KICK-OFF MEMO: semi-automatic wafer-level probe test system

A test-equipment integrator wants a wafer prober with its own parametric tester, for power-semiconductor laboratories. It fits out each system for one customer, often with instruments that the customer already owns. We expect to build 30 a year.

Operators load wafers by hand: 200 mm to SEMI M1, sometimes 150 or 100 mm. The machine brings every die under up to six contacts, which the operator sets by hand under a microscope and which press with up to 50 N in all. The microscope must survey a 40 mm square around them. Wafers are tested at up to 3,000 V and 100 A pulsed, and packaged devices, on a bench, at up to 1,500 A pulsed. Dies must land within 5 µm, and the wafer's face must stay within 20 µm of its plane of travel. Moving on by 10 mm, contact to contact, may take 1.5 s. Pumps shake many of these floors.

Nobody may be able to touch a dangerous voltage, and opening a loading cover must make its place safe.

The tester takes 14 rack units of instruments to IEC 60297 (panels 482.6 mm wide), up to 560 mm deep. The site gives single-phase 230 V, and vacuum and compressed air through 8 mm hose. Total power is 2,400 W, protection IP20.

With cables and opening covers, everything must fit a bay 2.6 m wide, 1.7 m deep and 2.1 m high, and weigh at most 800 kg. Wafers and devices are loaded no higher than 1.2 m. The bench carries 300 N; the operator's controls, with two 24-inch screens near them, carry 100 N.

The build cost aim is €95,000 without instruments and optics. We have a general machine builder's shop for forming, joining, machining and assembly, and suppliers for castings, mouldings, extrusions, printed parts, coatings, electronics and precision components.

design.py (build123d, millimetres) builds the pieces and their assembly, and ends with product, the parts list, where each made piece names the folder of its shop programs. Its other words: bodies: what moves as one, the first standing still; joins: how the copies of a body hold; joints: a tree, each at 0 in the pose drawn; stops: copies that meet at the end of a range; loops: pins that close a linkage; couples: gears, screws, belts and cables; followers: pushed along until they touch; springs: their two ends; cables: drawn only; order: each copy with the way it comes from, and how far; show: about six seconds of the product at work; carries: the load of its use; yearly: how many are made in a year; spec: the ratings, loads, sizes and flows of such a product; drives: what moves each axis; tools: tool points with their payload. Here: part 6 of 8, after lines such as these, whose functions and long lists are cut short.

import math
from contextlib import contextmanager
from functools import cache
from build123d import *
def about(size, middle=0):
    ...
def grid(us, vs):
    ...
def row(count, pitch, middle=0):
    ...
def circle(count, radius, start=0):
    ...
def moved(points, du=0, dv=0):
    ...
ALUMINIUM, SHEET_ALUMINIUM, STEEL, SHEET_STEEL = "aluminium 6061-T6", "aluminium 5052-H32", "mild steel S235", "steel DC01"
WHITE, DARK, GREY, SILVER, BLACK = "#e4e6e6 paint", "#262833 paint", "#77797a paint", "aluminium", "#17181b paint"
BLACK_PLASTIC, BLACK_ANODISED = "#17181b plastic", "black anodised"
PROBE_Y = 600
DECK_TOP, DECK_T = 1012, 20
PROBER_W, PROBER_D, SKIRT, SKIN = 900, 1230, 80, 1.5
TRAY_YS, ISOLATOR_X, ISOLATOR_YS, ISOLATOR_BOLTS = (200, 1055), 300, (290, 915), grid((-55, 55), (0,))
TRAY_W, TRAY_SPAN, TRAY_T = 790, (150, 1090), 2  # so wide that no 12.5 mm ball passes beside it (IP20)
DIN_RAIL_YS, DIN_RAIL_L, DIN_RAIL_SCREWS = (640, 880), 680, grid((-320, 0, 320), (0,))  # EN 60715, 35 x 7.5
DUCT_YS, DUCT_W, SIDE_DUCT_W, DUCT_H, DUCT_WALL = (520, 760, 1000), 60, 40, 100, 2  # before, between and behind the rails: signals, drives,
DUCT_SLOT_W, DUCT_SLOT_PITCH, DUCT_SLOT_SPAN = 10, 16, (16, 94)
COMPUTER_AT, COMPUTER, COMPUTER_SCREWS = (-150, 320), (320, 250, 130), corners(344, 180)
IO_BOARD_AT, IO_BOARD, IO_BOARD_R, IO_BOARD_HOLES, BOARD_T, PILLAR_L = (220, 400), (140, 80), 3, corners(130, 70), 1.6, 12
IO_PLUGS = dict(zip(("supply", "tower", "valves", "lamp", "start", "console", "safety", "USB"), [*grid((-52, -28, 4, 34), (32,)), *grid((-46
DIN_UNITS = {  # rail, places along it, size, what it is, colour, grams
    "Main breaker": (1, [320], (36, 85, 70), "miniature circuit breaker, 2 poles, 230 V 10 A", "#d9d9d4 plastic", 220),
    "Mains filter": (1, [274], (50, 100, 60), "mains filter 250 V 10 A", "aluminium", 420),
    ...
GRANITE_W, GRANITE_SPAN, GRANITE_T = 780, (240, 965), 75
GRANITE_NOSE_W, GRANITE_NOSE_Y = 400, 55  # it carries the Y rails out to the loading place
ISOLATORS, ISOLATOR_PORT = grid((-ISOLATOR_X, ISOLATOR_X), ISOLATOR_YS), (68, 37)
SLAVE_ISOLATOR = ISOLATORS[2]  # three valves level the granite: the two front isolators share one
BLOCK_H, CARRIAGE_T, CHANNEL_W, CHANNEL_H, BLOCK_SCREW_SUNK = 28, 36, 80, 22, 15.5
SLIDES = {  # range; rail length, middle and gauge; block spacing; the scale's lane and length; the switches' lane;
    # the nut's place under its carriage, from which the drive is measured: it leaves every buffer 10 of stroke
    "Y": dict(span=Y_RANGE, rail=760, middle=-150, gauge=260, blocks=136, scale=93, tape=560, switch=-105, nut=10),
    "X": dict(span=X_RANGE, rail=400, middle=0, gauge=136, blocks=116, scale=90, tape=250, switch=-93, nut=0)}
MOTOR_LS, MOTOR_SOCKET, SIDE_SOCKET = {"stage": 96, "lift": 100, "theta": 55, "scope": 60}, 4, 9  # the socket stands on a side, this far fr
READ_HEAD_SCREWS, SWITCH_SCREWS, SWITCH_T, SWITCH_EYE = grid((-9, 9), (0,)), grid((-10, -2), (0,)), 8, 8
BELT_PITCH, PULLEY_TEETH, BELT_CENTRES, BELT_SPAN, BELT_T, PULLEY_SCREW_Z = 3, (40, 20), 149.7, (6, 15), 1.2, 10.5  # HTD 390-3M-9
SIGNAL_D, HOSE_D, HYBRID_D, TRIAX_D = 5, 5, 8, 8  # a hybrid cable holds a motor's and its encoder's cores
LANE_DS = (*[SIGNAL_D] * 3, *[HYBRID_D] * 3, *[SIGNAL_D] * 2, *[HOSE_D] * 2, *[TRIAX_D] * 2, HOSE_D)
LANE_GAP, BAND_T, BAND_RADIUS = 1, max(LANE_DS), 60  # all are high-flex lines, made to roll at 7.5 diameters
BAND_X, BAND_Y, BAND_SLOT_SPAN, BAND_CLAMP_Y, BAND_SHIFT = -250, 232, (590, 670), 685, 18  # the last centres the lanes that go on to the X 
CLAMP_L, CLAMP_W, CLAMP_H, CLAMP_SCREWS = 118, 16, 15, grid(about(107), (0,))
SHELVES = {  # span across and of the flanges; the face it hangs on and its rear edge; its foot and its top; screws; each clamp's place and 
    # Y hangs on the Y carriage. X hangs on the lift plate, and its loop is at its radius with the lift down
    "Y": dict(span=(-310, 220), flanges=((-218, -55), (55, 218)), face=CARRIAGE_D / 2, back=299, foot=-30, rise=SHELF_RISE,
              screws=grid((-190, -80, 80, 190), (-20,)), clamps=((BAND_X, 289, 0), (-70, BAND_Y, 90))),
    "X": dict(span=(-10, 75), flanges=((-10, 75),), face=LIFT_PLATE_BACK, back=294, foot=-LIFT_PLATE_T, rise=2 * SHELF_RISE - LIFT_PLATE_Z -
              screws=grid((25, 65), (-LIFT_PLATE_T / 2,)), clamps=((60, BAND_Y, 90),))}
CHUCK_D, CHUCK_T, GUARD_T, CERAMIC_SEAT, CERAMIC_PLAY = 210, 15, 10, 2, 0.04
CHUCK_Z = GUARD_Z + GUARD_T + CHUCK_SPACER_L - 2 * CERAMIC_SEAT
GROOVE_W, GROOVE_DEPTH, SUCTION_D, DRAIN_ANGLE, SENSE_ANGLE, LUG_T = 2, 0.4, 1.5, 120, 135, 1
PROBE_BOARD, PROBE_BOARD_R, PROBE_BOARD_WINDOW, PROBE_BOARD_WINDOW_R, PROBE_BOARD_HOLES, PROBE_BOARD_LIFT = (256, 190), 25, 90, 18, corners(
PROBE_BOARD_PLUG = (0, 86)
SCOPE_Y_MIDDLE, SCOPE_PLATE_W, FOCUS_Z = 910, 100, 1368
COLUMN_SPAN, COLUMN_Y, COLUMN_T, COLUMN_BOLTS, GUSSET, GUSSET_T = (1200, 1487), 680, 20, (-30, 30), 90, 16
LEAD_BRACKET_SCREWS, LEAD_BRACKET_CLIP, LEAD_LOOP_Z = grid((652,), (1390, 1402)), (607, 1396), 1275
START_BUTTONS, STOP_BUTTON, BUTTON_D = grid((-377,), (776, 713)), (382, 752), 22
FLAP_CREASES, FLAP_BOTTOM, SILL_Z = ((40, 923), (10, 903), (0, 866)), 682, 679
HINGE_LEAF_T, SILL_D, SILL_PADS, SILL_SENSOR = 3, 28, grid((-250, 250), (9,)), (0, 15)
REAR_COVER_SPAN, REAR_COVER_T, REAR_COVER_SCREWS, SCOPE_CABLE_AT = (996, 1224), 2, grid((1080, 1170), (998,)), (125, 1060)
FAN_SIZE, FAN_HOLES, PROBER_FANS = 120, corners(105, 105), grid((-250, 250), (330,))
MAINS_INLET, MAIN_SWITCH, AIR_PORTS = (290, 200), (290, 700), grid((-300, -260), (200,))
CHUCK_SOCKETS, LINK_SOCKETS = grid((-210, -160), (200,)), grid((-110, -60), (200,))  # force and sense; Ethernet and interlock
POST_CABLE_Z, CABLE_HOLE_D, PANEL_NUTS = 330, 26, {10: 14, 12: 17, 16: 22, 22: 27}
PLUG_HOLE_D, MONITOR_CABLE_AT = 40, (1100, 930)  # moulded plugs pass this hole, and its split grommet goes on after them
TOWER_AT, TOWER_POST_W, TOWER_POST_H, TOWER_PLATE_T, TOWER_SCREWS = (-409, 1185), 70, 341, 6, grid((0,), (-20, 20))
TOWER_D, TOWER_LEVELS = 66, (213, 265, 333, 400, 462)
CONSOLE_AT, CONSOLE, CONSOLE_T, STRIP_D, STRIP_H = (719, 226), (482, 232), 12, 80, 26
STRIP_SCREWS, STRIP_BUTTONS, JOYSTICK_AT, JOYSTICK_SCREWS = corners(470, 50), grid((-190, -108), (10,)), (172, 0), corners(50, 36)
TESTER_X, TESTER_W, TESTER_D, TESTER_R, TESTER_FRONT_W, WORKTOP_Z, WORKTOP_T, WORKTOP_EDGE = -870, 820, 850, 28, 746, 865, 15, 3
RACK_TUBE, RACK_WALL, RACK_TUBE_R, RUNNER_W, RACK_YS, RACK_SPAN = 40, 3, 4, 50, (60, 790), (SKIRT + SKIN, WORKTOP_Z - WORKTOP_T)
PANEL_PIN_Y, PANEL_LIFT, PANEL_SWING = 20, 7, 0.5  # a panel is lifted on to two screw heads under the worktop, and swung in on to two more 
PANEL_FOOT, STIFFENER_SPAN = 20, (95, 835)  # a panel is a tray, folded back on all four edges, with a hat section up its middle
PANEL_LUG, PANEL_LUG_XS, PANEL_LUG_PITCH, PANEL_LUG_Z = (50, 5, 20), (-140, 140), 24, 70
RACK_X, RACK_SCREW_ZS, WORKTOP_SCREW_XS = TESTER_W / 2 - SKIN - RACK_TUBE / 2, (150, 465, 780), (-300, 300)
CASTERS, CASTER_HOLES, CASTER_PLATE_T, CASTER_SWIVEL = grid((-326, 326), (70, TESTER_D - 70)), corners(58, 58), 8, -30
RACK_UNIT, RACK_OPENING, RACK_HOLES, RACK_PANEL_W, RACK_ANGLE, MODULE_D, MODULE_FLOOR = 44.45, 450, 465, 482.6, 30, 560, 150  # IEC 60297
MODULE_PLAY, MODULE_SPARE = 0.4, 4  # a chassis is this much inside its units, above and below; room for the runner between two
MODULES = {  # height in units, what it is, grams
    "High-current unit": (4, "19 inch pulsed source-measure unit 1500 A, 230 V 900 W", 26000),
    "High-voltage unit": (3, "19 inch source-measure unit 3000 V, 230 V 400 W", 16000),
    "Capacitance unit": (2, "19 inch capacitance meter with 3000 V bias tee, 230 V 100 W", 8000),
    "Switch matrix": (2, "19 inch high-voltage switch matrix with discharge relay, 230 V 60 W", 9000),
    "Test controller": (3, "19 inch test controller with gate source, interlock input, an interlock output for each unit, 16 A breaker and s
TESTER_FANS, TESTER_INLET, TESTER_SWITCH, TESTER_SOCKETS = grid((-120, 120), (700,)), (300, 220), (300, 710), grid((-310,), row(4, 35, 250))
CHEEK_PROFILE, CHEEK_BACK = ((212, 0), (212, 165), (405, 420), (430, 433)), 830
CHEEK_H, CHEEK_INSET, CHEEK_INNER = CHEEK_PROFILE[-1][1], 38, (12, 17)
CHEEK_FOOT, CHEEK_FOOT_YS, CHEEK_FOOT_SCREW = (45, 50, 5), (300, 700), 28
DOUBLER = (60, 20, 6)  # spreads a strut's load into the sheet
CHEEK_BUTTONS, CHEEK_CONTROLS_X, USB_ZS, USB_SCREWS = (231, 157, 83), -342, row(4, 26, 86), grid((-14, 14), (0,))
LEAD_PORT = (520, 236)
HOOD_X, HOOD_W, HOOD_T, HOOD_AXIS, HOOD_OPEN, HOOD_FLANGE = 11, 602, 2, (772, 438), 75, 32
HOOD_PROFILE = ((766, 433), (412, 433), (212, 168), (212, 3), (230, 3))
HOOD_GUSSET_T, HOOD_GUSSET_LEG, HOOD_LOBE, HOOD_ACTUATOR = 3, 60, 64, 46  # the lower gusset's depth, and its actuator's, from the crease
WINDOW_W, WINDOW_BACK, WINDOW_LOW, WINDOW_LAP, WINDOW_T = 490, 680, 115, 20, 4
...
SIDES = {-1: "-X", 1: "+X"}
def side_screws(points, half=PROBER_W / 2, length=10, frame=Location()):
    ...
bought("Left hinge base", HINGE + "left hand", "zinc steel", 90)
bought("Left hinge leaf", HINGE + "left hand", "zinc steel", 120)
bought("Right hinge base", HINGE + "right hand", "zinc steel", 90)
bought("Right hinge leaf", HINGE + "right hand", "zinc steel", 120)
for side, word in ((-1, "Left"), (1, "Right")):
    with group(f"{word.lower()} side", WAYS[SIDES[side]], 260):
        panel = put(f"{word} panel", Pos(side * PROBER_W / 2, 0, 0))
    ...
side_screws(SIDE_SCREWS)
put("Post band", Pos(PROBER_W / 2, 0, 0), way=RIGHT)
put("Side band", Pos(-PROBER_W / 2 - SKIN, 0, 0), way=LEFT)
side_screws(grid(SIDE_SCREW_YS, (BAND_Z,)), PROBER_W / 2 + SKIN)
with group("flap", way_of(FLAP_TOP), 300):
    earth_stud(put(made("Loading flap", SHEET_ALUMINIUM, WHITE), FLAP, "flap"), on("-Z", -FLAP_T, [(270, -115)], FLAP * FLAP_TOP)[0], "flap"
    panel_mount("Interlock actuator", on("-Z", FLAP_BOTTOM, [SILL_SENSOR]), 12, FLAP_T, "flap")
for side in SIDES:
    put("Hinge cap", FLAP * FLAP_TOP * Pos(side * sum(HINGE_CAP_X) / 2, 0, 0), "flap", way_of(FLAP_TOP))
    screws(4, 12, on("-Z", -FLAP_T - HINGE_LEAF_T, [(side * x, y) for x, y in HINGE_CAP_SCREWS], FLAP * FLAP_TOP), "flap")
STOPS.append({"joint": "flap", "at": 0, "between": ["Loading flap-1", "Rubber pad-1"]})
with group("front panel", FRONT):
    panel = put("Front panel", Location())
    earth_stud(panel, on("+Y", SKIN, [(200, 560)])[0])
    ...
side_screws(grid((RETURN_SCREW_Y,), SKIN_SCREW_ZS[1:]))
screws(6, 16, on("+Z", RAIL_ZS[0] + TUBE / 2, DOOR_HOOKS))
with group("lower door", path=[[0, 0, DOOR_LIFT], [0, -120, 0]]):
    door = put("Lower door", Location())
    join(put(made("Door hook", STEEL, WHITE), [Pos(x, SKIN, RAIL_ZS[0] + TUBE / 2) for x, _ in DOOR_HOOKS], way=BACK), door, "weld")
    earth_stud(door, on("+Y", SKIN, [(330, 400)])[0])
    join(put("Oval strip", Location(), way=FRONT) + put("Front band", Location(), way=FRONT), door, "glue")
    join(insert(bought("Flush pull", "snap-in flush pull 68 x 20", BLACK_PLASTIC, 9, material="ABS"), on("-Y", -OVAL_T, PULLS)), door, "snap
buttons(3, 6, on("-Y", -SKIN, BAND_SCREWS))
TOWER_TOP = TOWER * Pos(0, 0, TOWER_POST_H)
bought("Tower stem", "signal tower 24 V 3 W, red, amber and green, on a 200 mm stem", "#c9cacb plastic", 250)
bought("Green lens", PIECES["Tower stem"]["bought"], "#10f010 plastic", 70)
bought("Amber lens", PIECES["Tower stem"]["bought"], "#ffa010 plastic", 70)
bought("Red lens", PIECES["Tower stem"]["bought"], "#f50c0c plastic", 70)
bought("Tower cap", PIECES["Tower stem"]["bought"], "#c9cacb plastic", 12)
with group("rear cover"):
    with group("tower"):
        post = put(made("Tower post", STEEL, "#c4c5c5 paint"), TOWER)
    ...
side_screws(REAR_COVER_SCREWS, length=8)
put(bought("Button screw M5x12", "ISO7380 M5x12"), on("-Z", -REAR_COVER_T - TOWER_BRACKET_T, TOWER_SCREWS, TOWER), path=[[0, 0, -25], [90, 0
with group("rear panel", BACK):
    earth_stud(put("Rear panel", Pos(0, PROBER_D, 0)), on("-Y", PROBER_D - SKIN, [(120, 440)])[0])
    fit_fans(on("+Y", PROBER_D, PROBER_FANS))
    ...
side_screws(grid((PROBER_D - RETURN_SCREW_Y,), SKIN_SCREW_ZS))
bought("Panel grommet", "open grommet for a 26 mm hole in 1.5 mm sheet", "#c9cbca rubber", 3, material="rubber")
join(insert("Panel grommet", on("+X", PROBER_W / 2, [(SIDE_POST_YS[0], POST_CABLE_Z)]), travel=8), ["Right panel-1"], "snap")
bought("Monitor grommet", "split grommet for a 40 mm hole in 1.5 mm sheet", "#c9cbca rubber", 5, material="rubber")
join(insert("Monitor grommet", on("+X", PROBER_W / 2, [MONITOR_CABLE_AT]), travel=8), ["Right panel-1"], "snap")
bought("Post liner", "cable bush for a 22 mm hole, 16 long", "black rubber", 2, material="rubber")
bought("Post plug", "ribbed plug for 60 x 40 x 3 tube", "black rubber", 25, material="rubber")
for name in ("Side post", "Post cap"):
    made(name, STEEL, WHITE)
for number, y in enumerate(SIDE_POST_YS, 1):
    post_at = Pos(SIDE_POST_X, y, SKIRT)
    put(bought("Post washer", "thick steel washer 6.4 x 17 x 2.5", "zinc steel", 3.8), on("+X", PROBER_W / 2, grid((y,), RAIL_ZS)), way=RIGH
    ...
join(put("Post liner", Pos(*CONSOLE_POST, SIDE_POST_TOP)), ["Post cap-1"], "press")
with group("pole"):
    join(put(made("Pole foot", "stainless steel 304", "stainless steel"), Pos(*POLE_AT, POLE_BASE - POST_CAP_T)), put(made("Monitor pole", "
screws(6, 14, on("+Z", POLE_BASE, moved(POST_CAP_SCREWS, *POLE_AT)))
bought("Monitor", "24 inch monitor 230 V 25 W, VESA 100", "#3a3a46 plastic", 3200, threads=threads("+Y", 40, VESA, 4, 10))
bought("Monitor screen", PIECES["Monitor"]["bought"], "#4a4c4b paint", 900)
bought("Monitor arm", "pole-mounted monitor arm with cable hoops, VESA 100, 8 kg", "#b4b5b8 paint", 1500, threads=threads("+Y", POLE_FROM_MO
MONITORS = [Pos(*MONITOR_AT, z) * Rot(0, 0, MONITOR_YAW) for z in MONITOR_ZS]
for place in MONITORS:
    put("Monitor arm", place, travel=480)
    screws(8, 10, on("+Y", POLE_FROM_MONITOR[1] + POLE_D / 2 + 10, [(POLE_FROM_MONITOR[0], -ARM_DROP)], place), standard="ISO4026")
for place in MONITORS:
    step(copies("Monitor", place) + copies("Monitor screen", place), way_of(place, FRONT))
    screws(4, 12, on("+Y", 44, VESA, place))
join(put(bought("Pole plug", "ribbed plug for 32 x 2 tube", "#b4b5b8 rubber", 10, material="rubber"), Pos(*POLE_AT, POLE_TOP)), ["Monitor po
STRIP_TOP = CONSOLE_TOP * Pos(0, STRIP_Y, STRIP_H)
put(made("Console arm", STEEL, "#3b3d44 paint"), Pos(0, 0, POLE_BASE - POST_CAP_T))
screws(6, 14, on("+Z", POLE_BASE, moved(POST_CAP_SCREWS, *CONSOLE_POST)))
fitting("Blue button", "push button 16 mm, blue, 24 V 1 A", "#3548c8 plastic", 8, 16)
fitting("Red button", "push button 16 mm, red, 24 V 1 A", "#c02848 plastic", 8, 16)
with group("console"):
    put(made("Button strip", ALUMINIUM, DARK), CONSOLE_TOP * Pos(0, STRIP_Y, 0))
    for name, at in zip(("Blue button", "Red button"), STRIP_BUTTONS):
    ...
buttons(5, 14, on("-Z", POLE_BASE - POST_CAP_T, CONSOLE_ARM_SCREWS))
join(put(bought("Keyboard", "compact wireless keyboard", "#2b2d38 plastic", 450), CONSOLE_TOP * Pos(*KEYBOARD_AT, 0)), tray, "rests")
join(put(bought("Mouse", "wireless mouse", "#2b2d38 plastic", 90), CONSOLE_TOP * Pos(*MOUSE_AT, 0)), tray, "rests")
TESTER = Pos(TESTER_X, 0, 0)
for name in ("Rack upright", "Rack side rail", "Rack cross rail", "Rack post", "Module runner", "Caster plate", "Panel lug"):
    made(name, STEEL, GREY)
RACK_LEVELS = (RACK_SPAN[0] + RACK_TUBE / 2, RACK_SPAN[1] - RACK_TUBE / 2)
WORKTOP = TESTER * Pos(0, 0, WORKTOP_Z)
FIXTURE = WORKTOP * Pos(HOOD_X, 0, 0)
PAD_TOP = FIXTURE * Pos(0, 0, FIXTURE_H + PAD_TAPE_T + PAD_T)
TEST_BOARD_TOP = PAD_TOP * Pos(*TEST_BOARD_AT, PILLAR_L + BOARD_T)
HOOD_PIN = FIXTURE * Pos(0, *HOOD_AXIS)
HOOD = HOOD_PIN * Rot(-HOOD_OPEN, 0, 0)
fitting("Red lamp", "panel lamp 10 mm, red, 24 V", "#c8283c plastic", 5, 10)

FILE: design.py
fitting("Green lamp", "panel lamp 10 mm, green, 24 V", "#38c058 plastic", 5, 10)
bought("Black socket", "high-current socket with M5 stud and shrouded plug, black, 3 kV, 100 A pulsed", BLACK_PLASTIC, 14, material="brass", threads=threads("+Z", 0, CENTRE, 5, FORCE_STUD_L, True))
bought("Socket nut", "ISO4035 M5")
bought("Red socket", "4 mm board socket with shrouded plug, red, 3 kV 32 A", "#a82830 plastic", 9, material="brass")
bought("Blue socket", "4 mm board socket with shrouded plug, blue, 3 kV 32 A", "#1858a8 plastic", 9, material="brass")
bought("Spare socket", "4 mm board socket for a shrouded plug, white, 3 kV 32 A", "#d9d9d4 plastic", 6, material="brass")
bought("USB socket", "panel-mount USB 3 socket", "#2c3566 plastic", 12, threads=threads("+Z", -SKIN, USB_SCREWS, 2.5, 8))
bought("Fixed hinge leaf", "friction butt hinge 60 x 64, 5 N m, with tapped leaves", BLACK, 55, threads=threads("-Z", CHEEK_H - HOOD_AXIS[1], HOOD_HINGE_SCREWS, 5, 6))
bought("Hood hinge leaf", PIECES["Fixed hinge leaf"]["bought"], BLACK, 50, threads=threads("-Z", CHEEK_H - HOOD_AXIS[1], [(u, -v) for u, v in HOOD_HINGE_SCREWS], 5, 6))
STRUT_SPACE = cheek_inner_x(1) - HOOD_X - HOOD_W / 2 + HOOD_T + DOUBLER[2]
bought("Gas spring tube", f"gas spring 15/6, 150 N, stroke {STRUT_STROKE}, with eyes and pivot studs", BLACK, 80)
bought("Gas spring rod", PIECES["Gas spring tube"]["bought"], "blackened steel", 40)
bought("Foot pivot", PIECES["Gas spring tube"]["bought"], "zinc steel", 14, threads=threads("+Z", 0, CENTRE, 6, 7.5, True))
bought("Head pivot", PIECES["Gas spring tube"]["bought"], "zinc steel", 10, threads=threads("+Z", 0, CENTRE, 6, 7.5, True))
bought("Window nut", "flanged lock nut M4 with nylon ring", "blackened steel", 1.2, threads=threads("+Z", 5.5, CENTRE, 4, 5.5))
for name in ("Left cheek outer", "Left cheek band", "Left cheek inner", "Right cheek outer", "Right cheek band", "Right cheek inner", "Rear wall", "Wall rib", "Wall rail"):
    made(name, SHEET_STEEL, "#d2d4d4 paint")
made("Cheek foot", STEEL, "#d2d4d4 paint")
made("Strut doubler", STEEL, "#d2d4d4 paint")
made("Hood doubler", STEEL, "#22252f paint", "strut_doubler")
for name in ("Upper hood gusset", "Lower hood gusset"):
    made(name, STEEL, "#22252f paint")
BACKWARD = TESTER * Pos(0, TESTER_D, 0) * Rot(0, 0, 180)


def hung_on(place):
    """A tester panel's way off: its foot swings out about the pins, and then it is lowered off them."""
    return {"turn": {"at": point_of(place, (0, PANEL_PIN_Y, WORKTOP_Z - WORKTOP_T)), "axis": list(way_of(place, LEFT)), "angle": PANEL_SWING},
            "path": [[0, 0, -PANEL_LIFT], [150 * v for v in way_of(place, FRONT)]]}


def hung_panel(name, place, stud):
    panel = put(made(name, SHEET_STEEL, WHITE), place)
    join(put(made("Panel stiffener", SHEET_STEEL, WHITE), place * Pos(0, SKIN, STIFFENER_SPAN[0]) * FACING[-1], way=way_of(place, BACK)), panel, "weld")
    earth_stud(panel, on("+Y", SKIN, [stud], place)[0])

with group("tester", LEFT, 300):
    legs = {side: put("Rack upright", [TESTER * Pos(side * RACK_X, y, RACK_SPAN[0]) * FACING[side] for y in RACK_YS]) for side in SIDES}
    for side in SIDES:
        side_rails = put("Rack side rail", [TESTER * Pos(side * RACK_X, TESTER_D / 2, z) for z in RACK_LEVELS], way=(side, 0, 0))
        for leg in legs[side]:
            join(side_rails, [leg], "weld")
    rack_posts = {side: [] for side in SIDES}
    for end, (y, out) in enumerate(zip(RACK_YS, (-1, 1))):
        cross_rails = put("Rack cross rail", [TESTER * Pos(0, y, z) for z in RACK_LEVELS], way=(0, out, 0))
        for side in SIDES:
            join(cross_rails, [legs[side][end]], "weld")
            turn = {(-1, -1): 0, (1, -1): 90, (1, 1): 180, (-1, 1): 270}[side, out]
            rack_posts[side] += put("Rack post", TESTER * Pos(side * (RACK_OPENING / 2 + RACK_ANGLE), y + out * RACK_TUBE / 2, RACK_SPAN[0] + RACK_TUBE) * Rot(0, 0, turn), way=(0, out, 0))
            join(cross_rails, rack_posts[side][-1:], "weld")
        join(put("Panel lug", [(TESTER, BACKWARD)[end] * Pos(x, RACK_YS[0], RACK_SPAN[0]) for x in PANEL_LUG_XS], way=DOWN), cross_rails[:1], "weld")
        join(put("Caster plate", on("+Z", CASTER_H, CASTERS[end::2], TESTER), way=DOWN), cross_rails[:1], "weld")
    join(["Rack cross rail-1", "Rack cross rail-3"], put(made("Tester floor", SHEET_STEEL, GREY), TESTER * Pos(0, TESTER_D / 2, RACK_SPAN[0]), way=DOWN), "weld")
    RACK_FRONT = RACK_YS[0] - RACK_TUBE / 2
    for side in SIDES:
        rivet_nuts(5, on(SIDES[side], side * (RACK_X + RACK_TUBE / 2), [(y, z) for z in RACK_SCREW_ZS for y in RACK_YS], TESTER), legs[side] * len(RACK_SCREW_ZS))
        levels = [floor + z for floor, (units, _, _) in zip(module_floors(), MODULES.values()) for z in module_screw_zs(units)]
        slide_nuts(on("+Y", RACK_FRONT + RACK_WALL, grid((side * RACK_HOLES / 2,), levels), TESTER))
        put("Module runner", [TESTER * Pos(side * (RACK_OPENING / 2 + RACK_ANGLE - RACK_WALL), TESTER_D / 2, floor + MODULE_PLAY - RACK_WALL) * FACING[-side] for floor in module_floors()], way=(-side, 0, 0))
        for y, z in RUNNER_SCREWS:
            holes = [(TESTER_D / 2 + y, floor + MODULE_PLAY - RACK_WALL + z) for floor in module_floors()]
            slide_nuts(on(SIDES[side], side * (RACK_OPENING / 2 + RACK_ANGLE), holes, TESTER))
            insert(bought("Button screw M5x10", "ISO7380 M5x10"), on(SIDES[-side], side * (RACK_OPENING / 2 + RACK_ANGLE - 2 * RACK_WALL), holes, TESTER), travel=60)
    bought("Caster body", "levelling caster, wheel 50, holes on a 58 square, 250 kg", "#d9dadc paint", 600)
    bought("Caster wheel", PIECES["Caster body"]["bought"], BLACK_PLASTIC, 60)
    bought("Caster jack", PIECES["Caster body"]["bought"], BLACK_PLASTIC, 150)
    for place in on("+Z", 0, CASTERS, TESTER):
        step(copies("Caster body", place) + [c for name in ("Caster wheel", "Caster jack") for c in copies(name, place * Rot(0, 0, CASTER_SWIVEL))], DOWN)
        for u, v in CASTER_HOLES:
            put(bought("Button screw M6x10", "ISO7380 M6x10"), on("-Z", CASTER_H - 4, [(u, v)], place), path=[[0, 0, -11], [0, 2 * v, 0]])
    EARTH_BAR = TESTER * Pos(-RACK_X, 620, RACK_SPAN[0] + RACK_TUBE)
    join(put(bought("Earth bar", "weld-on steel earth bar, 10 screw terminals", "tin", 95, material="steel"), EARTH_BAR, travel=20), ["Rack side rail-1"], "weld")
    for floor, (name, (units, what, grams)) in zip(module_floors(), MODULES.items()):
        put(bought(name, what, "#b9bbbd paint", grams), TESTER * Pos(0, RACK_FRONT, floor), way=FRONT, travel=MODULE_D + 20)
        buttons(5, 10, on("-Y", RACK_FRONT - 3, grid(about(RACK_HOLES), [floor + z for z in module_screw_zs(units)]), TESTER))

    # The worktop is fitted out aside, with fixture, cheeks and hood
    with group("tester top", UP, 60):
        earth_stud(put(made("Worktop", ALUMINIUM, WHITE), WORKTOP), on("-Z", -WORKTOP_T, [(-330, 560)], WORKTOP)[0])
        screws(5, 8, on("-Z", -WORKTOP_T, panel_pins(), WORKTOP))
        put(made("Fixture bar", ALUMINIUM, SILVER), [WORKTOP * Pos(x, FIXTURE_Y, 0) * FACING[side] for x, side in zip(FIXTURE_BAR_XS, SIDES)])
        screws(5, 25, on("-Z", -WORKTOP_T, fixture_bar_screws(), WORKTOP))
        with group("fixture"):
            box = put(made("Fixture box", SHEET_ALUMINIUM, "#c9cbca paint"), FIXTURE)
            earth_stud(box, on("-Y", FIXTURE_SPAN[1] - FIXTURE_T, [(60, 90)], FIXTURE)[0])
            tape = put(bought("Pad tape", "double-sided acrylic foam tape 0.6 thick", "black rubber", 6, material="foam"), FIXTURE * Pos(0, 0, FIXTURE_H))
            join(box + put(made("Fixture pad", "phenolic laminate", "#2a2b30 plastic"), PAD_TOP * Pos(0, 0, -PAD_T)), tape, "glue")
            for name, at in zip(("Red lamp", "Green lamp"), FIXTURE_LAMPS):
                panel_mount(name, on("-Y", FIXTURE_SPAN[0], [at], FIXTURE), 10, FIXTURE_T)
            bought("Sense contact", "spring contact probe in a 2.7 press-in receptacle with collar, 2 mm stroke, 2 N", "gold", 0.6, material="brass")
            join(put("Sense contact", on("+Z", 0, TERMINALS, PAD_TOP), travel=30), ["Fixture pad-1"], "press")
            put(made("Current terminal", "copper", "copper"), on("+Z", 0, TERMINALS, PAD_TOP))
            screws(5, 6, [place for at in on("+Z", 0, TERMINALS, PAD_TOP) for place in on("-X", -TERMINAL[0] / 2, [(0, TERMINAL[2] / 2)], at)], standard="ISO4026")
            CURRENT_LUGS = on("-Z", -TERMINAL_BOSS_L, moved(TERMINALS, *TERMINAL_SCREWS[0]), PAD_TOP)
            insert(bought("Current lug", "crimp ring terminal M5, 16 mm2", "tin", 4), CURRENT_LUGS)
            screws(5, 16, [lug * Pos(0, 0, LUG_T) for lug in CURRENT_LUGS] + on("-Z", -PAD_T, moved(TERMINALS, *TERMINAL_SCREWS[1]), PAD_TOP))
            put("Spacer pillar", on("+Z", 0, moved(TEST_BOARD_HOLES, *TEST_BOARD_AT), PAD_TOP))
            screws(3, 10, on("-Z", -PAD_T, moved(TEST_BOARD_HOLES, *TEST_BOARD_AT), PAD_TOP))
            with group("test board"):
                board = put(made("Test board", "FR4", "green"), TEST_BOARD_TOP * Pos(0, 0, -BOARD_T))
                sockets = [put(f"{colour} socket", TEST_BOARD_TOP * Pos(*at, 0))[0] for colour, at in TEST_SOCKETS.items()]
                sockets += put("Spare socket", [TEST_BOARD_TOP * Pos(*at, 0) for at in SPARE_SOCKETS])
                join(sockets[1:], board, "solder")
                FORCE_LUG = on("-Z", -BOARD_T - FORCE_NUT_H, [TEST_SOCKETS["Black"]], TEST_BOARD_TOP)[0]
                insert("Socket nut", [FORCE_LUG * Pos(0, 0, -FORCE_NUT_H)], travel=15)
                insert(bought("Force lug", "crimp ring terminal M5, 6 mm2", "tin", 1.5), [FORCE_LUG], travel=15)
                insert("Socket nut", [FORCE_LUG * Pos(0, 0, LUG_T)], travel=15)
            screws(3, 6, on("+Z", 0, TEST_BOARD_HOLES, TEST_BOARD_TOP))
        for side, face in SIDES.items():
            buttons(4, 8, on(face, side * FIXTURE_W / 2, [(FIXTURE_Y + y, FIXTURE_BAR / 2) for y in FIXTURE_SCREW_YS], FIXTURE))

        with group("cheeks", UP, 200):  # TIG welded and dressed before coating
            wall = put("Rear wall", WORKTOP)
            join(put("Wall rib", [WORKTOP * Pos(x, CHEEK_BACK, WALL_RIB_Z) for x in WALL_RIBS], way=FRONT), wall, "weld")
            join(put("Wall rail", WORKTOP * Pos(cheek_inner_x(-1) + 3, CHEEK_BACK, WALL_RAIL_Z) * Rot(0, 90, 0), way=FRONT), wall, "weld")
            earth_stud(wall, on("-Y", CHEEK_BACK, [(HOOD_X + 275, 290)], WORKTOP)[0])
            for side, word in ((-1, "Left"), (1, "Right")):
                inner = put(f"{word} cheek inner", WORKTOP * Pos(cheek_inner_x(side), 0, 0), way=FRONT)
                join(put("Cheek foot", [WORKTOP * Pos(cheek_inner_x(side) + side * SKIN, y, 0) * FACING[side] for y in CHEEK_FOOT_YS], way=DOWN), inner, "weld")
                join(insert("Strut doubler", on(SIDES[side], cheek_inner_x(side) + side * SKIN, [STRUT_FOOT], WORKTOP), travel=20), inner, "weld")
                if side < 0:
                    earth_stud(inner, on("-X", cheek_inner_x(side) - SKIN, [(470, 110)], WORKTOP)[0])
                band = put(f"{word} cheek band", WORKTOP, way=(side, 0, 0))
                outer = put(f"{word} cheek outer", WORKTOP * Pos(side * TESTER_W / 2, 0, 0), way=(side, 0, 0))
                join(inner + outer, band, "weld")
                join(inner + outer + band, wall, "weld")
            controls = on("+Z", 0, grid((0,), CHEEK_BUTTONS), WORKTOP * CHEEK_SLOPE)
            panel_mount("Computer button", controls[:1], 22, SKIN)
            panel_mount("Power button", controls[1:2], 22, SKIN)
            insert(bought("Stop disc", "yellow disc 60 mm for a 22 mm stop button", "#e6d81e plastic", 5), controls[2:])
            panel_mount("Stop button", [controls[2] * Pos(0, 0, 1.5)], 22, SKIN + 1.5)
            for place in on("-Y", CHEEK_PROFILE[0][0], grid((CHEEK_CONTROLS_X,), reversed(USB_ZS)), WORKTOP):
                put("USB socket", place, path=[[0, 10, 0], [0, 0, -200]])
                buttons(2.5, 6, on("+Z", 0, USB_SCREWS, place))
            panel_mount("Interlock sensor", on("-X", cheek_inner_x(1), [hood_sensor()], WORKTOP), 12, SKIN)
            join(insert("Panel grommet", on("-X", cheek_inner_x(1), [LEAD_PORT], WORKTOP) + on("+X", TESTER_W / 2, [LEAD_PORT], WORKTOP), travel=8), inner + outer, "snap")
            bought("Slot plug", "oval blind grommet for a 22 x 66 slot in 2 mm sheet", "black rubber", 11, material="rubber")
            join(insert("Slot plug", on("-Y", CHEEK_BACK, [WALL_SLOT], WORKTOP), travel=8), wall, "snap")

            for x in HOOD_HINGE_XS:
                step(copies("Fixed hinge leaf", HOOD_PIN * Pos(x, 0, 0)) + copies("Hood hinge leaf", HOOD * Pos(x, 0, 0), "hood"))
            buttons(5, 8, on("-Z", CHEEK_H - HOOD_T, hinge_screws(1), WORKTOP))
            with group("hood", way_of(HOOD, DOWN), 30):
                shell = put(made("Hood", SHEET_STEEL, "#22252f paint"), HOOD, "hood")
                for side in SIDES:
                    join(insert("Hood doubler", on(SIDES[-side], side * (HOOD_W / 2 - HOOD_T), from_hinge([STRUT_HEAD]), HOOD), "hood", 20), shell, "weld")
                    for number, name in enumerate(("Upper hood gusset", "Lower hood gusset")):
                        inside = side * (HOOD_W / 2 - HOOD_T - HOOD_GUSSET_T / 2) - HOOD_GUSSET_T / 2
                        join(put(name, HOOD * hood_crease(number)[0] * Pos(0, 0, inside), "hood", (-side, 0, 0), 20), shell, "weld")
                earth_stud(shell, on("-Z", CHEEK_H - HOOD_AXIS[1] - HOOD_T, [(275, -55)], HOOD)[0], "hood")
                panel_mount("Interlock actuator", on("+Z", HOOD_W / 2 - HOOD_T, [(0, HOOD_ACTUATOR)], HOOD * hood_crease(1)[0]), 12, HOOD_GUSSET_T, "hood")
                put(made("Hood window", "PC", "clear"), HOOD, "hood", way_of(HOOD, (0, 0.707, -0.707)), 20)
                for (face, _), holes in zip(hood_faces(), window_screws()):
                    buttons(4, 12, on("+Z", 0, holes, HOOD * face), "hood")
                    insert("Window nut", on("-Z", -HOOD_T - WINDOW_T, holes, HOOD * face), "hood", 12)  # run up snug only, so that the pane can grow
                lip = HOOD * hood_faces()[2][0]
                put(made("Hood handle", ALUMINIUM, BLACK_ANODISED), lip * Pos(0, HANDLE_SCREWS[0][1], 0), "hood", way_of(lip))
                buttons(4, 10, on("-Z", -HOOD_T, HANDLE_SCREWS, lip), "hood")
                join(put("Rubber pad", on("+Z", HOOD_PROFILE[-1][1] - HOOD_AXIS[1], moved(HOOD_PADS, 0, -HOOD_AXIS[0]), HOOD), "hood", way_of(HOOD, DOWN)), shell, "glue")
            buttons(5, 8, on("-Z", CHEEK_H - HOOD_AXIS[1] - HOOD_T, moved(hinge_screws(-1), -HOOD_X, -HOOD_AXIS[0]), HOOD), "hood")
            for side, word in ((-1, "left"), (1, "right")):
                strut = WORKTOP * Pos(cheek_inner_x(side) - side * STRUT_OFFSET, *STRUT_FOOT) * Rot(STRUT_ANGLE, 0, 0) * Rot(0, 0, 90)
                foot, head = on(SIDES[-side], cheek_inner_x(side), [STRUT_FOOT], WORKTOP)[0], on(SIDES[-side], side * (HOOD_W / 2 - HOOD_T - DOUBLER[2]), from_hinge([STRUT_HEAD]), HOOD)[0]
                piston, tube = copies("Gas spring rod", strut, f"{word} strut rod"), copies("Gas spring tube", strut, f"{word} strut tube")
                step(piston + tube + copies("Foot pivot", foot) + copies("Head pivot", head, "hood"), (-side, 0, 0), 20)
                joint(f"{word} strut", "hinge", "frame", f"{word} strut rod", point_of(strut), RIGHT)
                joint(f"{word} strut stroke", "slide", f"{word} strut rod", f"{word} strut tube", point_of(strut, (STRUT_SHUT - 40, 0, 0)), way_of(strut, RIGHT), (-STRUT_STROKE, 0), holds_by=piston + tube)
                LOOPS.append({"between": [f"{word} strut tube", "hood"], "at": point_of(strut, (STRUT_OPEN, 0, 0)), "axis": list(RIGHT)})
        screws(5, 20, on("-Z", -WORKTOP_T, cheek_foot_screws(), WORKTOP))
    joint("hood", "hinge", "frame", "hood", point_of(HOOD_PIN, (HOOD_HINGE_XS[0], 0, 0)), RIGHT, (0, HOOD_OPEN), holds_by=piston + tube)
    STOPS += [{"joint": "hood", "at": HOOD_OPEN, "between": ["Rubber pad-3", "Worktop-1"]}, {"joint": "hood", "at": 0, "between": piston + tube}]
    for x, y in grid(WORKTOP_SCREW_XS, RACK_YS):
        put(bought("Cap screw M6x10", "ISO4762 M6x10"), on("-Z", RACK_SPAN[1] - RACK_WALL, [(x, y)], TESTER), path=[[0, 0, -55], [0, math.copysign(120, y - TESTER_D / 2), 0]])
    for side in SIDES:
        with group(f"tester side {SIDES[side]}", (side, 0, 0)):
            panel = put(made("Tester side", SHEET_STEEL, WHITE), TESTER * Pos(side * TESTER_W / 2, TESTER_D / 2, 0) * FACING[side])
            earth_stud(panel, on(SIDES[-side], side * (TESTER_W / 2 - SKIN), [(720, 300)], TESTER)[0])
    side_screws(grid(RACK_YS, RACK_SCREW_ZS), TESTER_W / 2, frame=TESTER)
    for place in (TESTER, BACKWARD):
        screws(5, 8, on("-Y", RACK_YS[0], lug_screws(-1), place))
    with group("tester front", **hung_on(TESTER)):
        hung_panel("Tester front", TESTER, (-320, 260))
    with group("tester back", **hung_on(BACKWARD)):
        hung_panel("Tester back", BACKWARD, (320, 360))
        fit_fans(on("-Y", 0, TESTER_FANS, BACKWARD))
        panel_mount("Mains inlet", on("-Y", 0, [TESTER_INLET], BACKWARD), 22, SKIN)
        panel_mount("Main switch", on("-Y", 0, [TESTER_SWITCH], BACKWARD), 22, SKIN)
        panel_mount("Triaxial socket", on("-Y", 0, TESTER_SOCKETS[:2], BACKWARD), 16, SKIN)
        panel_mount("Link socket", on("-Y", 0, TESTER_SOCKETS[2:], BACKWARD), 16, SKIN)
    for place in (TESTER, BACKWARD):
        buttons(5, 10, on("-Y", RACK_YS[0] - SKIN, lug_screws(1), place))

# ---- Cables and hoses but for the three test leads
TAKEN, TRAY_Z = {}, point_of(TRAY_TOP)[2]


def next_free(*key):
    TAKEN[key] = TAKEN.get(key, -1) + 1
    return TAKEN[key]


def duct_slot(duct, side, x, width=2 * DUCT_SLOT_PITCH):
    """The least used slot about x in a duct's front (-1) or rear (1) wall, and the next free level in it."""
    x = min((at for at in duct_slots(DIN_RAIL_L) if abs(at - x) <= width / 2), key=lambda at: TAKEN.get((duct, side, at), -1))
    return x, TRAY_Z + 22 + 8 * next_free(duct, side, x)


def terminal(name, side=1, copy=0):
    """From a rail unit's front (-1) or rear (1) face into the duct beside it. Like every such end: the duct, its wall, and the way in."""
    rail, xs, (width, depth, _) = DIN_UNITS[name][:3]
    duct = rail + (side > 0)
    x, z = duct_slot(duct, -side, xs[copy], width - 6)
    return duct, -side, [(x, DIN_RAIL_YS[rail] + side * depth / 2, z), (x, DUCT_YS[duct], z)]


def riser(duct, side, x):
    """From above, down beside a duct and in through its wall."""
    x, y = duct_slot(duct, side, x)[0], DUCT_YS[duct] + side * (DUCT_W / 2 + 16)
    return duct, side, [(x, y, OVER_UNITS), (x, y, TRAY_Z + 85), (x, DUCT_YS[duct], TRAY_Z + 45)]


def io_plug(name):
    u, y, z = point_of(TRAY_TOP * Pos(*IO_BOARD_AT, PILLAR_L + BOARD_T), (*IO_PLUGS[name], 0))
    x, level = duct_slot(0, -1, u)
    return 0, -1, [(u, y, z), (u, y, level + 30), (x, DUCT_YS[0] - DUCT_W / 2 - 8, level + 30), (x, DUCT_YS[0], level + 30)]


def computer_port():
    x, z = duct_slot(0, -1, COMPUTER_AT[0], COMPUTER[0] - 100)
    return 0, -1, [(x, COMPUTER_AT[1] + COMPUTER[1] / 2, z), (x, DUCT_YS[0], z)]


def from_rear(place, depth):
    """From a fitting on the rear panel into the rear duct."""
    x, z = duct_slot(2, 1, place[0])
    return 2, 1, [*((place[0], PROBER_D - y, place[1]) for y in (depth, 90)), (x, TRAY_SPAN[1] - 20, z), (x, DUCT_YS[2], z)]


def link(d, finish, first, second, *onward, round_by=-1):
    """Along the ducts, and from one to another through a side duct: the left one, or beside the mains the right."""
    (duct, side, (*start, a)), (other, other_side, (*end, b)) = first, second
    lane = 5 * (next_free("lane") % 5 - 2) if d <= 5 else 0
    slant = max(0, 22 - abs(a[0] - b[0]) / 3) if duct == other and side != other_side else 0  # between slots that nearly face each other
    a, b = ((x, y + (wall * slant or lane), z) for (x, y, z), wall in ((a, side), (b, other_side)))
    round_end = [(round_by * (SIDE_DUCT_X + 5), y, z) for _, y, z in (a, b) if duct != other]
    cable(d, finish, *start, a, *round_end, b, *reversed(end), *onward)


def hung(rail, clip):
    """Through a P-clip under the front (0) or the rear (1) cross rail, away from the middle."""
    u, v = (circle(6, 8) + CENTRE)[next_free("hanger", rail, clip)]
    x, y, z = point_of(HANGERS[rail][clip], (u, 0, v))
    return [(x, y + (2 * rail - 1) * out, z) for out in (-30, 30)]


def loom(d, finish, start, rail, clip, *onward):
    """Out of the ducts, and by one of these clips to its place."""
    duct = min(start[0], 1) if rail else 0
    link(d, finish, start, riser(duct, 2 * rail - 1, point_of(HANGERS[rail][clip])[0] + (15, 0, 15)[clip]), *hung(rail, clip), *onward, round_by=1 if finish == EARTH else -1)


def lug(host, reach=45):
    """The way in to an earth stud."""
    return via(EARTHED[host], (7, 0, reach), (7, 0, 10))


def motor_socket(motor, size, kind, reach=45):
    return via(motor, *((size / 2 + MOTOR_SOCKET + out, 0, SIDE_SOCKET - MOTOR_LS[kind]) for out in (reach, 0)))


BAND_ZS = {axis: shelf["rise"] + BAND_T / 2 for axis, shelf in SHELVES.items()}
Y_CLAMP = SHELVES["Y"]["clamps"][0][1]


def y_loop(lane):
    """Up through the granite, and round to the clamp on the Y shelf."""
    x, rise = lane_at(lane)[0], BAND_SLOT_SPAN[0] + 15
    return [(x, rise, UNDER_RAILS), *via(GRANITE, (x, rise, BAND_T / 2, BAND_RADIUS), (x, Y_LOOP_END, BAND_T / 2, BAND_RADIUS)),
            "Y carriage", *via(Y_TOP, (x, Y_LOOP_END - PROBE_Y, BAND_ZS["Y"], BAND_RADIUS), (x, Y_CLAMP, BAND_ZS["Y"]))]


def x_loop(lane):
    """From the Y shelf's second clamp, round to the clamp on the X shelf."""
    y = lane_at(lane)[1]
    return [*via(Y_TOP, (SHELVES["Y"]["clamps"][1][0], y, BAND_ZS["Y"]), (X_LOOP_END, y, BAND_ZS["Y"], BAND_RADIUS)),
            "lift", *via(LIFT_TOP, (X_LOOP_END, y, BAND_ZS["X"], BAND_RADIUS), (SHELVES["X"]["clamps"][0][0], y, BAND_ZS["X"]))]


def band(lane, onward):
    """Lanes 0 to 3 end on the Y carriage, and the others run on round the X loop. The lines part on the Y shelf, where they turn."""
    x, y = lane_at(lane)
    turn = via(Y_TOP, (x, y, BAND_ZS["Y"], min(BAND_RADIUS, Y_CLAMP - CLAMP_W / 2 - y)))
    return [*y_loop(lane), *turn * (lane >= 3), *x_loop(lane) * (lane >= 4), *onward(x, y, BAND_ZS["X" if lane >= 4 else "Y"])]


def to_stage(lane, finish, start, onward):
    link(LANE_DS[lane], finish, start, riser(start[0], 1 - 2 * start[0], lane_at(lane)[0]), *band(lane, onward))


HEAD_Z, PORT_Z = -BLOCK_H - CARRIAGE_T + 16, CHUCK_Z + CHUCK_T / 2
Y_HEAD, X_HEAD = -SLIDES["Y"]["scale"], SLIDES["X"]["scale"]
to_stage(0, SIGNAL, terminal("Motion controller", -1), lambda x, y, z: via(Y_TOP, (x, 90, z), (x, 40, 10), (x, -125, HEAD_Z + 5), (Y_HEAD, -125, HEAD_Z + 5), (Y_HEAD, -50, HEAD_Z), (Y_HEAD, -18, HEAD_Z)))
for lane, (u, v) in enumerate(reversed(switch_places("X")), 1):
    to_stage(lane, SIGNAL, terminal("Motion controller", -1), lambda x, y, z: via(Y_TOP, (x, 90, z), (x, 40, 10), (x, v - 45 + 6 * lane, 10), (u + 8, v - 45 + 6 * lane, SWITCH_T / 2), (u + 8, v - 5, SWITCH_T / 2)))
to_stage(3, POWER, terminal("Stepper driver", 1, 6), lambda x, y, z: [point_of(Y_TOP, (235, y, z)), *motor_socket(PLACES["Stage motor"][1], 57, "stage", 155)])
to_stage(4, POWER, terminal("Stepper driver", 1, 5), lambda x, y, z: [*via(LIFT_TOP, (-45, y, z), (-45, y, -30), (40, 260, -30)), *motor_socket(PLACES["Theta motor"][0], 28, "theta", 90)])
to_stage(5, POWER, terminal("Stepper driver", 1, 4), lambda x, y, z: [point_of(LIFT_TOP, (-BELT_CENTRES, y, z)), "X carriage", *motor_socket(PLACES["Lift motor"][0], 42, "lift")])
to_stage(7, SIGNAL, terminal("Motion controller", -1),
         lambda x, y, z: [point_of(LIFT_TOP, (-85, y, z)), "X carriage", *via(X_TOP, (-85, y, 50), (-125, X_HEAD, 50), (-125, X_HEAD, HEAD_Z), (-18, X_HEAD, HEAD_Z))])
for lane, port, turn_x in zip((12, 9, 8), CHUCK_PORTS, (-45, -5, 20)):
    to_stage(lane, HOSE, terminal("Valve block", -1), lambda x, y, z: [*via(LIFT_TOP, (turn_x + 24, y, z), (turn_x, y, PORT_Z)), "chuck", *via(port, (0, 0, 50), (0, 0, 9))])
for lane, (u, v), chuck_lug, turn_x in zip((10, 11), CHUCK_SOCKETS, (DRAIN, SENSE), (-125, -150)):  # force and sense keep out of the ducts, and have a clip of their own
    clip = hung(1, 0)
    cable(TRIAX_D, TRIAX, (u, PROBER_D - 22, v), (u, 1130, v), (u, 1130, clip[0][2]), *reversed(clip),
          *band(lane, lambda x, y, z: [*via(LIFT_TOP, (-65, y, z), (turn_x, y, PORT_Z - 4)), "chuck", *via(chuck_lug, (65, 0, 35), (15, 0, 3.5))]))
cable(2, TRIAX, "chuck", *via(DRAIN, (17, 0, 4), (34, 0, 12)), *via(GUARD, (34, 0, 1.9), (15, 0, 1.9)))  # the force lead's inner screen: it is sleeved where it leaves the core, just short of the lug

# Lane 6 earths the stage: the Y shelf, then the X shelf, then the theta table
(x, y), Y_STUD, X_STUD = lane_at(6), lug("Y cable shelf-1", 34), lug("X cable shelf-1", 39)
link(SIGNAL_D, EARTH, terminal("Earth block"), riser(1, -1, x), *y_loop(6), *via(Y_TOP, (x, 268, BAND_ZS["Y"]), (x, 235, BAND_ZS["Y"] + 26)), *Y_STUD)
cable(SIGNAL_D, EARTH, "Y carriage", *reversed(Y_STUD), *via(Y_TOP, (-140, y, BAND_ZS["Y"] + 28), (-105, y, BAND_ZS["Y"])), *x_loop(6), *via(LIFT_TOP, (-28, y, BAND_ZS["X"]), (-28, y, -8)), *X_STUD)
cable(3, EARTH, "lift", *reversed(X_STUD), *via(LIFT_TOP, (10, 180, -5), (-110, 180, 5)), "chuck", *via(TABLE_EARTH, (50, 0, 45), (50, 0, 2.2), (15, 0, 2.2)))

# Y motor and switches, over the granite's edges
Y_SOCKET = motor_socket(PLACES["Stage motor"][0], 57, "stage")
x, _, z = Y_SOCKET[0]
link(HYBRID_D, POWER, terminal("Stepper driver", 1, 3), riser(1, 1, x), (x, GRANITE_SPAN[1] + 25, UNDER_RAILS - 20), (x, GRANITE_SPAN[1] + 25, z), *Y_SOCKET)
for rail, ((u, v), edge) in enumerate(zip(switch_places("Y"), (GRANITE_NOSE_Y - 15, GRANITE_SPAN[1] + 20))):
    loom(4, SIGNAL, terminal("Motion controller", 2 * rail - 1), rail, 1, (-v, edge, UNDER_RAILS), *via(Y_SLIDE, (edge - PROBE_Y, v, SWITCH_T / 2), (u + math.copysign(15, u), v, SWITCH_T / 2)))

# Mains: in the rear duct's right half, and the right side duct
switch_in, switch_out = ([(MAIN_SWITCH[0] + u, PROBER_D - depth, MAIN_SWITCH[1]) for depth in (45, 100)] for u in (5, -5))
cable(7, POWER, *switch_in, (MAINS_INLET[0], PROBER_D - 100, MAINS_INLET[1]), (MAINS_INLET[0], PROBER_D - 40, MAINS_INLET[1]))
link(7, POWER, terminal("Main breaker"), riser(2, 1, 250), (*switch_out[1][:2], UNDER_RAILS), *reversed(switch_out))
link(3, EARTH, from_rear((MAINS_INLET[0] + 7, MAINS_INLET[1]), 40), terminal("Earth block"), round_by=1)
for first, second in ((terminal("Main breaker"), terminal("Mains filter")), (terminal("Mains filter"), terminal("Contactor")), (terminal("Mains filter"), terminal("Mains terminals")),
                      (terminal("Contactor"), terminal("Contactor", 1, 1)), (terminal("Contactor", 1, 1), terminal("Drive supply")),  # the two are in series
                      (terminal("Mains terminals"), terminal("Control supply"))):
    link(5, POWER, first, second)
*start, (x, y, z) = terminal("Mains terminals")[2]
cable(6, POWER, *start, (x, y, z), (SIDE_DUCT_X, y, z), *via(TRAY_TOP, (SIDE_DUCT_X, 460, 6), (90, 460, 3), (60, 430, 20), (COMPUTER_AT[0] + COMPUTER[0] / 2, 430, 20)))

# 48 V and 24 V in the middle duct, signals in the front one
link(5, POWER, terminal("Drive supply", -1), terminal("Drive terminals", -1))
link(4, POWER, terminal("Control supply", -1), terminal("Terminal block", -1))
for first, second in ((terminal("Terminal block", -1), terminal("Safety relay", -1)), (terminal("Terminal block", -1), terminal("Motion controller")),
                      (terminal("Terminal block", -1), terminal("Safety terminals")), (terminal("Terminal block", -1), io_plug("supply"))):
    link(4, POWER, first, second)
for number in range(7):
    link(4, POWER, terminal("Drive terminals", -1), terminal("Stepper driver", 1, number))
    link(4, SIGNAL, terminal("Safety terminals", -1), terminal("Stepper driver", -1, number))  # logic supply, and both channels of safe torque off
    link(4, SIGNAL, terminal("Motion controller", -1), terminal("Stepper driver", -1, number))
for first, second in (*((terminal("Safety relay", -1), end) for end in (terminal("Safety terminals"), terminal("Contactor", -1), terminal("Contactor", -1, 1), io_plug("safety"))),
                      (terminal("Air regulator", -1), terminal("Motion controller")), (terminal("Motion controller", -1), computer_port()), (io_plug("USB"), computer_port()),
                      (terminal("Valve block", -1), io_plug("valves")), (from_rear(LINK_SOCKETS[0], 22), computer_port()), (from_rear(LINK_SOCKETS[1], 22), terminal("Safety relay"))):
    link(4, SIGNAL, first, second)
for x, z in PROBER_FANS:
    link(4, POWER, terminal("Terminal block"), riser(2, 1, min(x, -50)), (x, PROBER_D - 110, z), (x, PROBER_D - SKIN - 25, z))

# Air and vacuum
for port, unit in zip(AIR_PORTS, ("Air regulator", "Valve block")):
    link(6, HOSE, from_rear(port, 22), terminal(unit))

AIR_WAYS = {at: via(place, (0, ISOLATOR_PORT[0] + 35, ISOLATOR_PORT[1]), (0, *ISOLATOR_PORT)) for at, place in ISOLATOR_SEATS.items()}
for (x, y), way in AIR_WAYS.items():
    if (x, y) != SLAVE_ISOLATOR:
        side = 1 if y > PROBE_Y else -1
        link(4, HOSE, terminal("Air regulator", side), riser(1 + side, side, math.copysign(ISOLATOR_X - 25, x)), (*way[0][:2], UNDER_RAILS - 20), *way)
MASTER = ISOLATOR_SEATS[ISOLATORS[0]]
cable(4, HOSE, *via(MASTER, (15, 54, ISOLATOR_PORT[1]), (80, 54, ISOLATOR_PORT[1]), (130, 10, 2), (2 * ISOLATOR_X - 130, 10, 2), (2 * ISOLATOR_X - 70, 100, ISOLATOR_PORT[1])), *AIR_WAYS[SLAVE_ISOLATOR])

# Protective earth: every panel has a lead of its own
for host, wall, x in (("Left panel-1", -1, -328), ("Right panel-1", 1, 328), ("prober frame", -1, 230)):
    link(3, EARTH, terminal("Earth block"), riser(1, wall, x), *lug(host))
loom(3, EARTH, terminal("Earth block", -1), 0, 2, *lug("Lower door-1"))
loom(3, EARTH, terminal("Earth block", -1), 0, 1, (207, 46, UNDER_RAILS), *lug("Front panel-1"))
loom(3, EARTH, terminal("Earth block", -1), 0, 2, (370, 200, UNDER_RAILS), (370, 200, 900), "flap", *lug("Loading flap-1"))
loom(3, EARTH, terminal("Earth block"), 1, 2, *lug("Rear panel-1"))
for host in ("Rear cover-1", "Deck-1"):
    x, y, z = lug(host, 60)[0]
    loom(3, EARTH, terminal("Earth block", -1), 1, 2, *((x, max(y, BEHIND_SHELF), level) for level in (UNDER_RAILS, z - 60)), *lug(host))

# The platen's earth and the top ring's sensor, up behind the stage and along the deck's underside
for d, finish, start, u, (x, y, z) in ((3, EARTH, terminal("Earth block", -1), -2, lug("Platen-1")[1]), (4, SIGNAL, terminal("Safety relay", -1), 2, point_of(RING_SENSOR_TAIL))):
    lane, ring, level = point_of(DECK_RINGS[-1], (u, 0, 0))
    loom(d, finish, start, 1, 2, (lane, BEHIND_SHELF, UNDER_RAILS), (lane, BEHIND_SHELF, level), (lane, ring - 20, level), (x, y, level), (x, y, z))

# Front panel and tower
loom(4, SIGNAL, terminal("Safety relay", -1), 0, 2, (STOP_BUTTON[0], 110, UNDER_RAILS), (STOP_BUTTON[0], 110, STOP_BUTTON[1]), (STOP_BUTTON[0], 43.5, STOP_BUTTON[1]))
loom(4, SIGNAL, terminal("Safety relay", -1), 0, 1, (*SILL_SENSOR, UNDER_RAILS), (*SILL_SENSOR, SILL_Z - 35))
for (x, z), y, target in zip(START_BUTTONS, (110, 100), (computer_port(), terminal("Safety relay", -1))):  # one contact starts the computer or resets the relay, and the other reports it
    for start, u in ((target, -4), (io_plug("start"), 4)):
        loom(4, SIGNAL, start, 0, 0, (x + u, y, UNDER_RAILS), (x + u, y, z), (x + u, 32, z))
link(5, SIGNAL, io_plug("tower"), riser(2, 1, -300), (-370, 1140, UNDER_RAILS), (-370, 1140, 880), (*TOWER_AT, 960), point_of(TOWER_TOP, (0, 0, TOWER_LEVELS[0])))

# Microscope, through the grommet behind the bridge
drops = iter(moved(circle(6, 10), *SCOPE_CABLE_AT))


def past_cover():
    x, y = next(drops)
    return [(x, y, UNDER_RAILS), (x, y, DECK_TOP + 35)]


def over_mast(u, v):
    """Up the mast, over in an arch that gives the X and Y slides their travel, along the arm and up the column's back; u and v are the place in the clips."""
    (x, y, z), (left, rear, low), (_, back, high) = (point_of(ring) for ring in (MAST_RINGS[0], ARM_RING, COLUMN_BACK_RING))
    return [(x + u, y + v, z - 35), (x + u, y + v, 1440 - v), "scope Y", (left + u, rear + 60 - v, 1440 - v), (left + u, rear + 60 - v, low + v), (left + u, back + v, low + v), (left + u, back + v, high + 30)]


def focus_loop(u):
    """Over the column's top, and down in a loop that rolls as the focus runs."""
    (x, y, _), (left, front, _), top = point_of(COLUMN_FRONT_RING), point_of(FOCUS_RING), COLUMN_SPAN[1] + 30
    return [(x + u, y + 48, top), (x + u, y, top), (x + u, y, LEAD_LOOP_Z, (y - front) / 2), (left + u, front, LEAD_LOOP_Z, (y - front) / 2), "scope Z", (left + u, front, FOCUS_Z + CAMERA_SEAT + 21)]


(x, y, z), (X_MOTOR, Y_MOTOR) = point_of(BEAM_RING), (motor_socket(place, 42, "scope") for place in PLACES["Scope motor"])
loom(HYBRID_D, POWER, terminal("Stepper driver", 1, 1), 1, 1, *past_cover(), (x + 4, y, z - 35), (x + 4, y, z + 30), (130, 1130, 1280), "scope X", *Y_MOTOR)
loom(HYBRID_D, POWER, terminal("Stepper driver", 1, 0), 1, 1, *past_cover(), (x - 4, y, z - 35), (x - 4, y, X_MOTOR[1][2]), X_MOTOR[1])
loom(HYBRID_D, POWER, terminal("Stepper driver", 1, 2), 1, 1, *past_cover(), *over_mast(3, 0), *motor_socket(PLACES["Focus motor"][0], 42, "scope"))
loom(5, SIGNAL, computer_port(), 1, 1, *past_cover(), *over_mast(-3.5, -2.3), *focus_loop(-2), point_of(SCOPE, (-19, 0, CAMERA_SEAT + 21)))
loom(4, POWER, io_plug("lamp"), 1, 1, *past_cover(), *over_mast(-3, 2.7), *focus_loop(2.6), *via(SCOPE, (-50, 0, CAMERA_SEAT + 12), (-50, 0, LAMP_Z + 15)))
(u, v), way = LINK_SOCKETS[1], past_cover()
cable(4, SIGNAL, (u + 4, PROBER_D - 22, v), (u + 4, 1140, v), *way, (0, 800, 1100), *via(HOLDER_TOP, (0, 125, 35), (*PROBE_BOARD_PLUG, 35), (*PROBE_BOARD_PLUG, PROBE_BOARD_LIFT + BOARD_T)))

# Monitors: out of the side panel, up behind the pole and along the arms
spots, (x, y, _) = iter(circle(4, 4.7, 45)), point_of(MONITORS[0] * arm_hoops()[0])
for place in MONITORS:
    for d, finish in ((6.5, POWER), (6, SIGNAL)):
        (u, v), hoop = next(spots), place * arm_hoops()[1]
        rear, level, along = MONITOR_CABLE_AT[0] + v, MONITOR_CABLE_AT[1] - u, via(hoop, (u, 0, -25), (u, 0, 25))
        route = [(370 + u, rear, UNDER_RAILS), (370 + u, rear, level), (x + u, rear, level), (x + u, y + v, 1030), (x + u, y + v, along[0][2] - 5), *along, *via(place, (3 * u - 110, 30, -165), (3 * u - 110, 30, -100))]
        if finish == POWER:
            link(d, finish, terminal("Mains terminals"), riser(2, 1, 215), *route)
        else:
            link(d, finish, computer_port(), riser(0, 1, 260), *hung(1, 2), *route)

# Console: through the side panel into the front post, past its bolts, and up to its cap
STRIP_HOLE = (CONSOLE_POST[0] + 20, CONSOLE_AT[1] + STRIP_Y)
for start, u, onward in ((computer_port(), -3, [(JOYSTICK_AT[0] - 30, -6)]), (io_plug("console"), 0, [(STRIP_BUTTONS[0][0] + 30, -2), (STRIP_BUTTONS[1][0] - 8, 10)]), (io_plug("console"), 3, [(STRIP_BUTTONS[0][0] - 8, 8)])):
    (x, y), (hole_x, hole_y), inside, level = CONSOLE_POST, (STRIP_HOLE[0] - 3 + u / 2, STRIP_HOLE[1] + 1.2 * u), CONSOLE_POST[0] + 2 * u + 3, POST_CABLE_Z + 3
    loom(2.5, SIGNAL, start, 0, 2, (300, y + u, level), (inside, y + u, level), (inside, y + u, level + 60), (inside, y - 10, level + 130), (inside, y - 10, 880), (x + u, y, 950), (x + u, y, POLE_BASE + 4),
         (x + 12 + u, y + 50, POLE_BASE + 4), (hole_x, hole_y, POLE_BASE + 4), (hole_x, hole_y, POLE_BASE + CONSOLE_T + 14), *via(STRIP_TOP, *((*p, 14 - STRIP_H) for p in onward)))


def module_port(name):
    """The way out of the next free socket on an instrument's back."""
    number, level = next_free(name), module_floors()[list(MODULES).index(name)] + MODULES[name][0] * RACK_UNIT / 2
    x, z = row(12, 30)[number % 12], level + 30 * (number // 12) - 15
    return via(TESTER, (x, RACK_FRONT + MODULE_D, z), (x, RACK_FRONT + MODULE_D + 50 + 9 * (next_free("rack") % 10), z))


def patch(d, finish, first, second):
    """Behind the instruments; a run to the rear panel drops before it passes between the runners."""
    (x, y, _), (u, _, z) = first[-1], second[-1]
    cable(d, finish, *first, *([(x, y, z)] if abs(u - TESTER_X) > RACK_OPENING / 2 else []), (u, y, z), second[0])


def tester_rear(place, depth):
    return via(BACKWARD, (place[0], depth, place[1]), (place[0], 170, place[1]))


def through_worktop(d, finish, source, hole, *onward):
    u, v = circle(9, 13)[next_free(hole)]
    x, y = moved([WORKTOP_CABLE_HOLES[hole]], u, v)[0]
    start = module_port(source)
    cable(d, finish, *start, (*start[-1][:2], RACK_SPAN[1] - 52), *([point_of(TESTER, (x, y, RACK_SPAN[1] - 52))] if hole else []), *via(WORKTOP, *([] if hole else [(x, y, -30)]), (x, y, 30)), *onward)


CONTROLLER = "Test controller"
cable(8, POWER, *tester_rear(TESTER_INLET, 40), *reversed(tester_rear((TESTER_SWITCH[0] + 5, TESTER_SWITCH[1]), 45)))
cable(8, POWER, *module_port(CONTROLLER), *reversed(tester_rear((TESTER_SWITCH[0] - 5, TESTER_SWITCH[1]), 45)))
for name in list(MODULES)[:-1]:
    patch(7, POWER, module_port(CONTROLLER), module_port(name))
    patch(5, SIGNAL, module_port(CONTROLLER), module_port(name))
for name in list(MODULES)[:3]:
    patch(TRIAX_D, TRIAX, module_port("Switch matrix"), module_port(name))
for x, z in TESTER_FANS:
    cable(4, POWER, *module_port(CONTROLLER), *via(BACKWARD, (x, 70, z), (x, SKIN + 25, z)))
for (x, z), (u, v), source, finish, back in zip(TESTER_SOCKETS, CHUCK_SOCKETS + LINK_SOCKETS, ("Switch matrix", "Switch matrix", CONTROLLER, CONTROLLER), (TRIAX, TRIAX, SIGNAL, SIGNAL), (60, 72, 84, 96)):
    d = TRIAX_D if finish == TRIAX else 6
    patch(d, finish, module_port(source), tester_rear((x, z), 22))
    cable(d, finish, *via(BACKWARD, (x, -12, z), (x, TESTER_D - PROBER_D - back, z)), (u, PROBER_D + back, v), (u, PROBER_D + 12, v))
for y, depth in zip(CHEEK_BUTTONS, (32, 32, 43.5)):
    through_worktop(4, SIGNAL, CONTROLLER, 1, *via(WORKTOP * CHEEK_SLOPE, (0, y, -depth - 45), (0, y, -depth)))
for z in USB_ZS:
    through_worktop(4, SIGNAL, CONTROLLER, 1, *via(WORKTOP, (CHEEK_CONTROLS_X, 380, z + 25), (CHEEK_CONTROLS_X, 290, z), (CHEEK_CONTROLS_X, CHEEK_PROFILE[0][0] + 30, z)))
through_worktop(4, SIGNAL, CONTROLLER, 2, *via(WORKTOP, (385, 380, hood_sensor()[1]), (385, *hood_sensor()), (cheek_inner_x(1) + 35, *hood_sensor())))
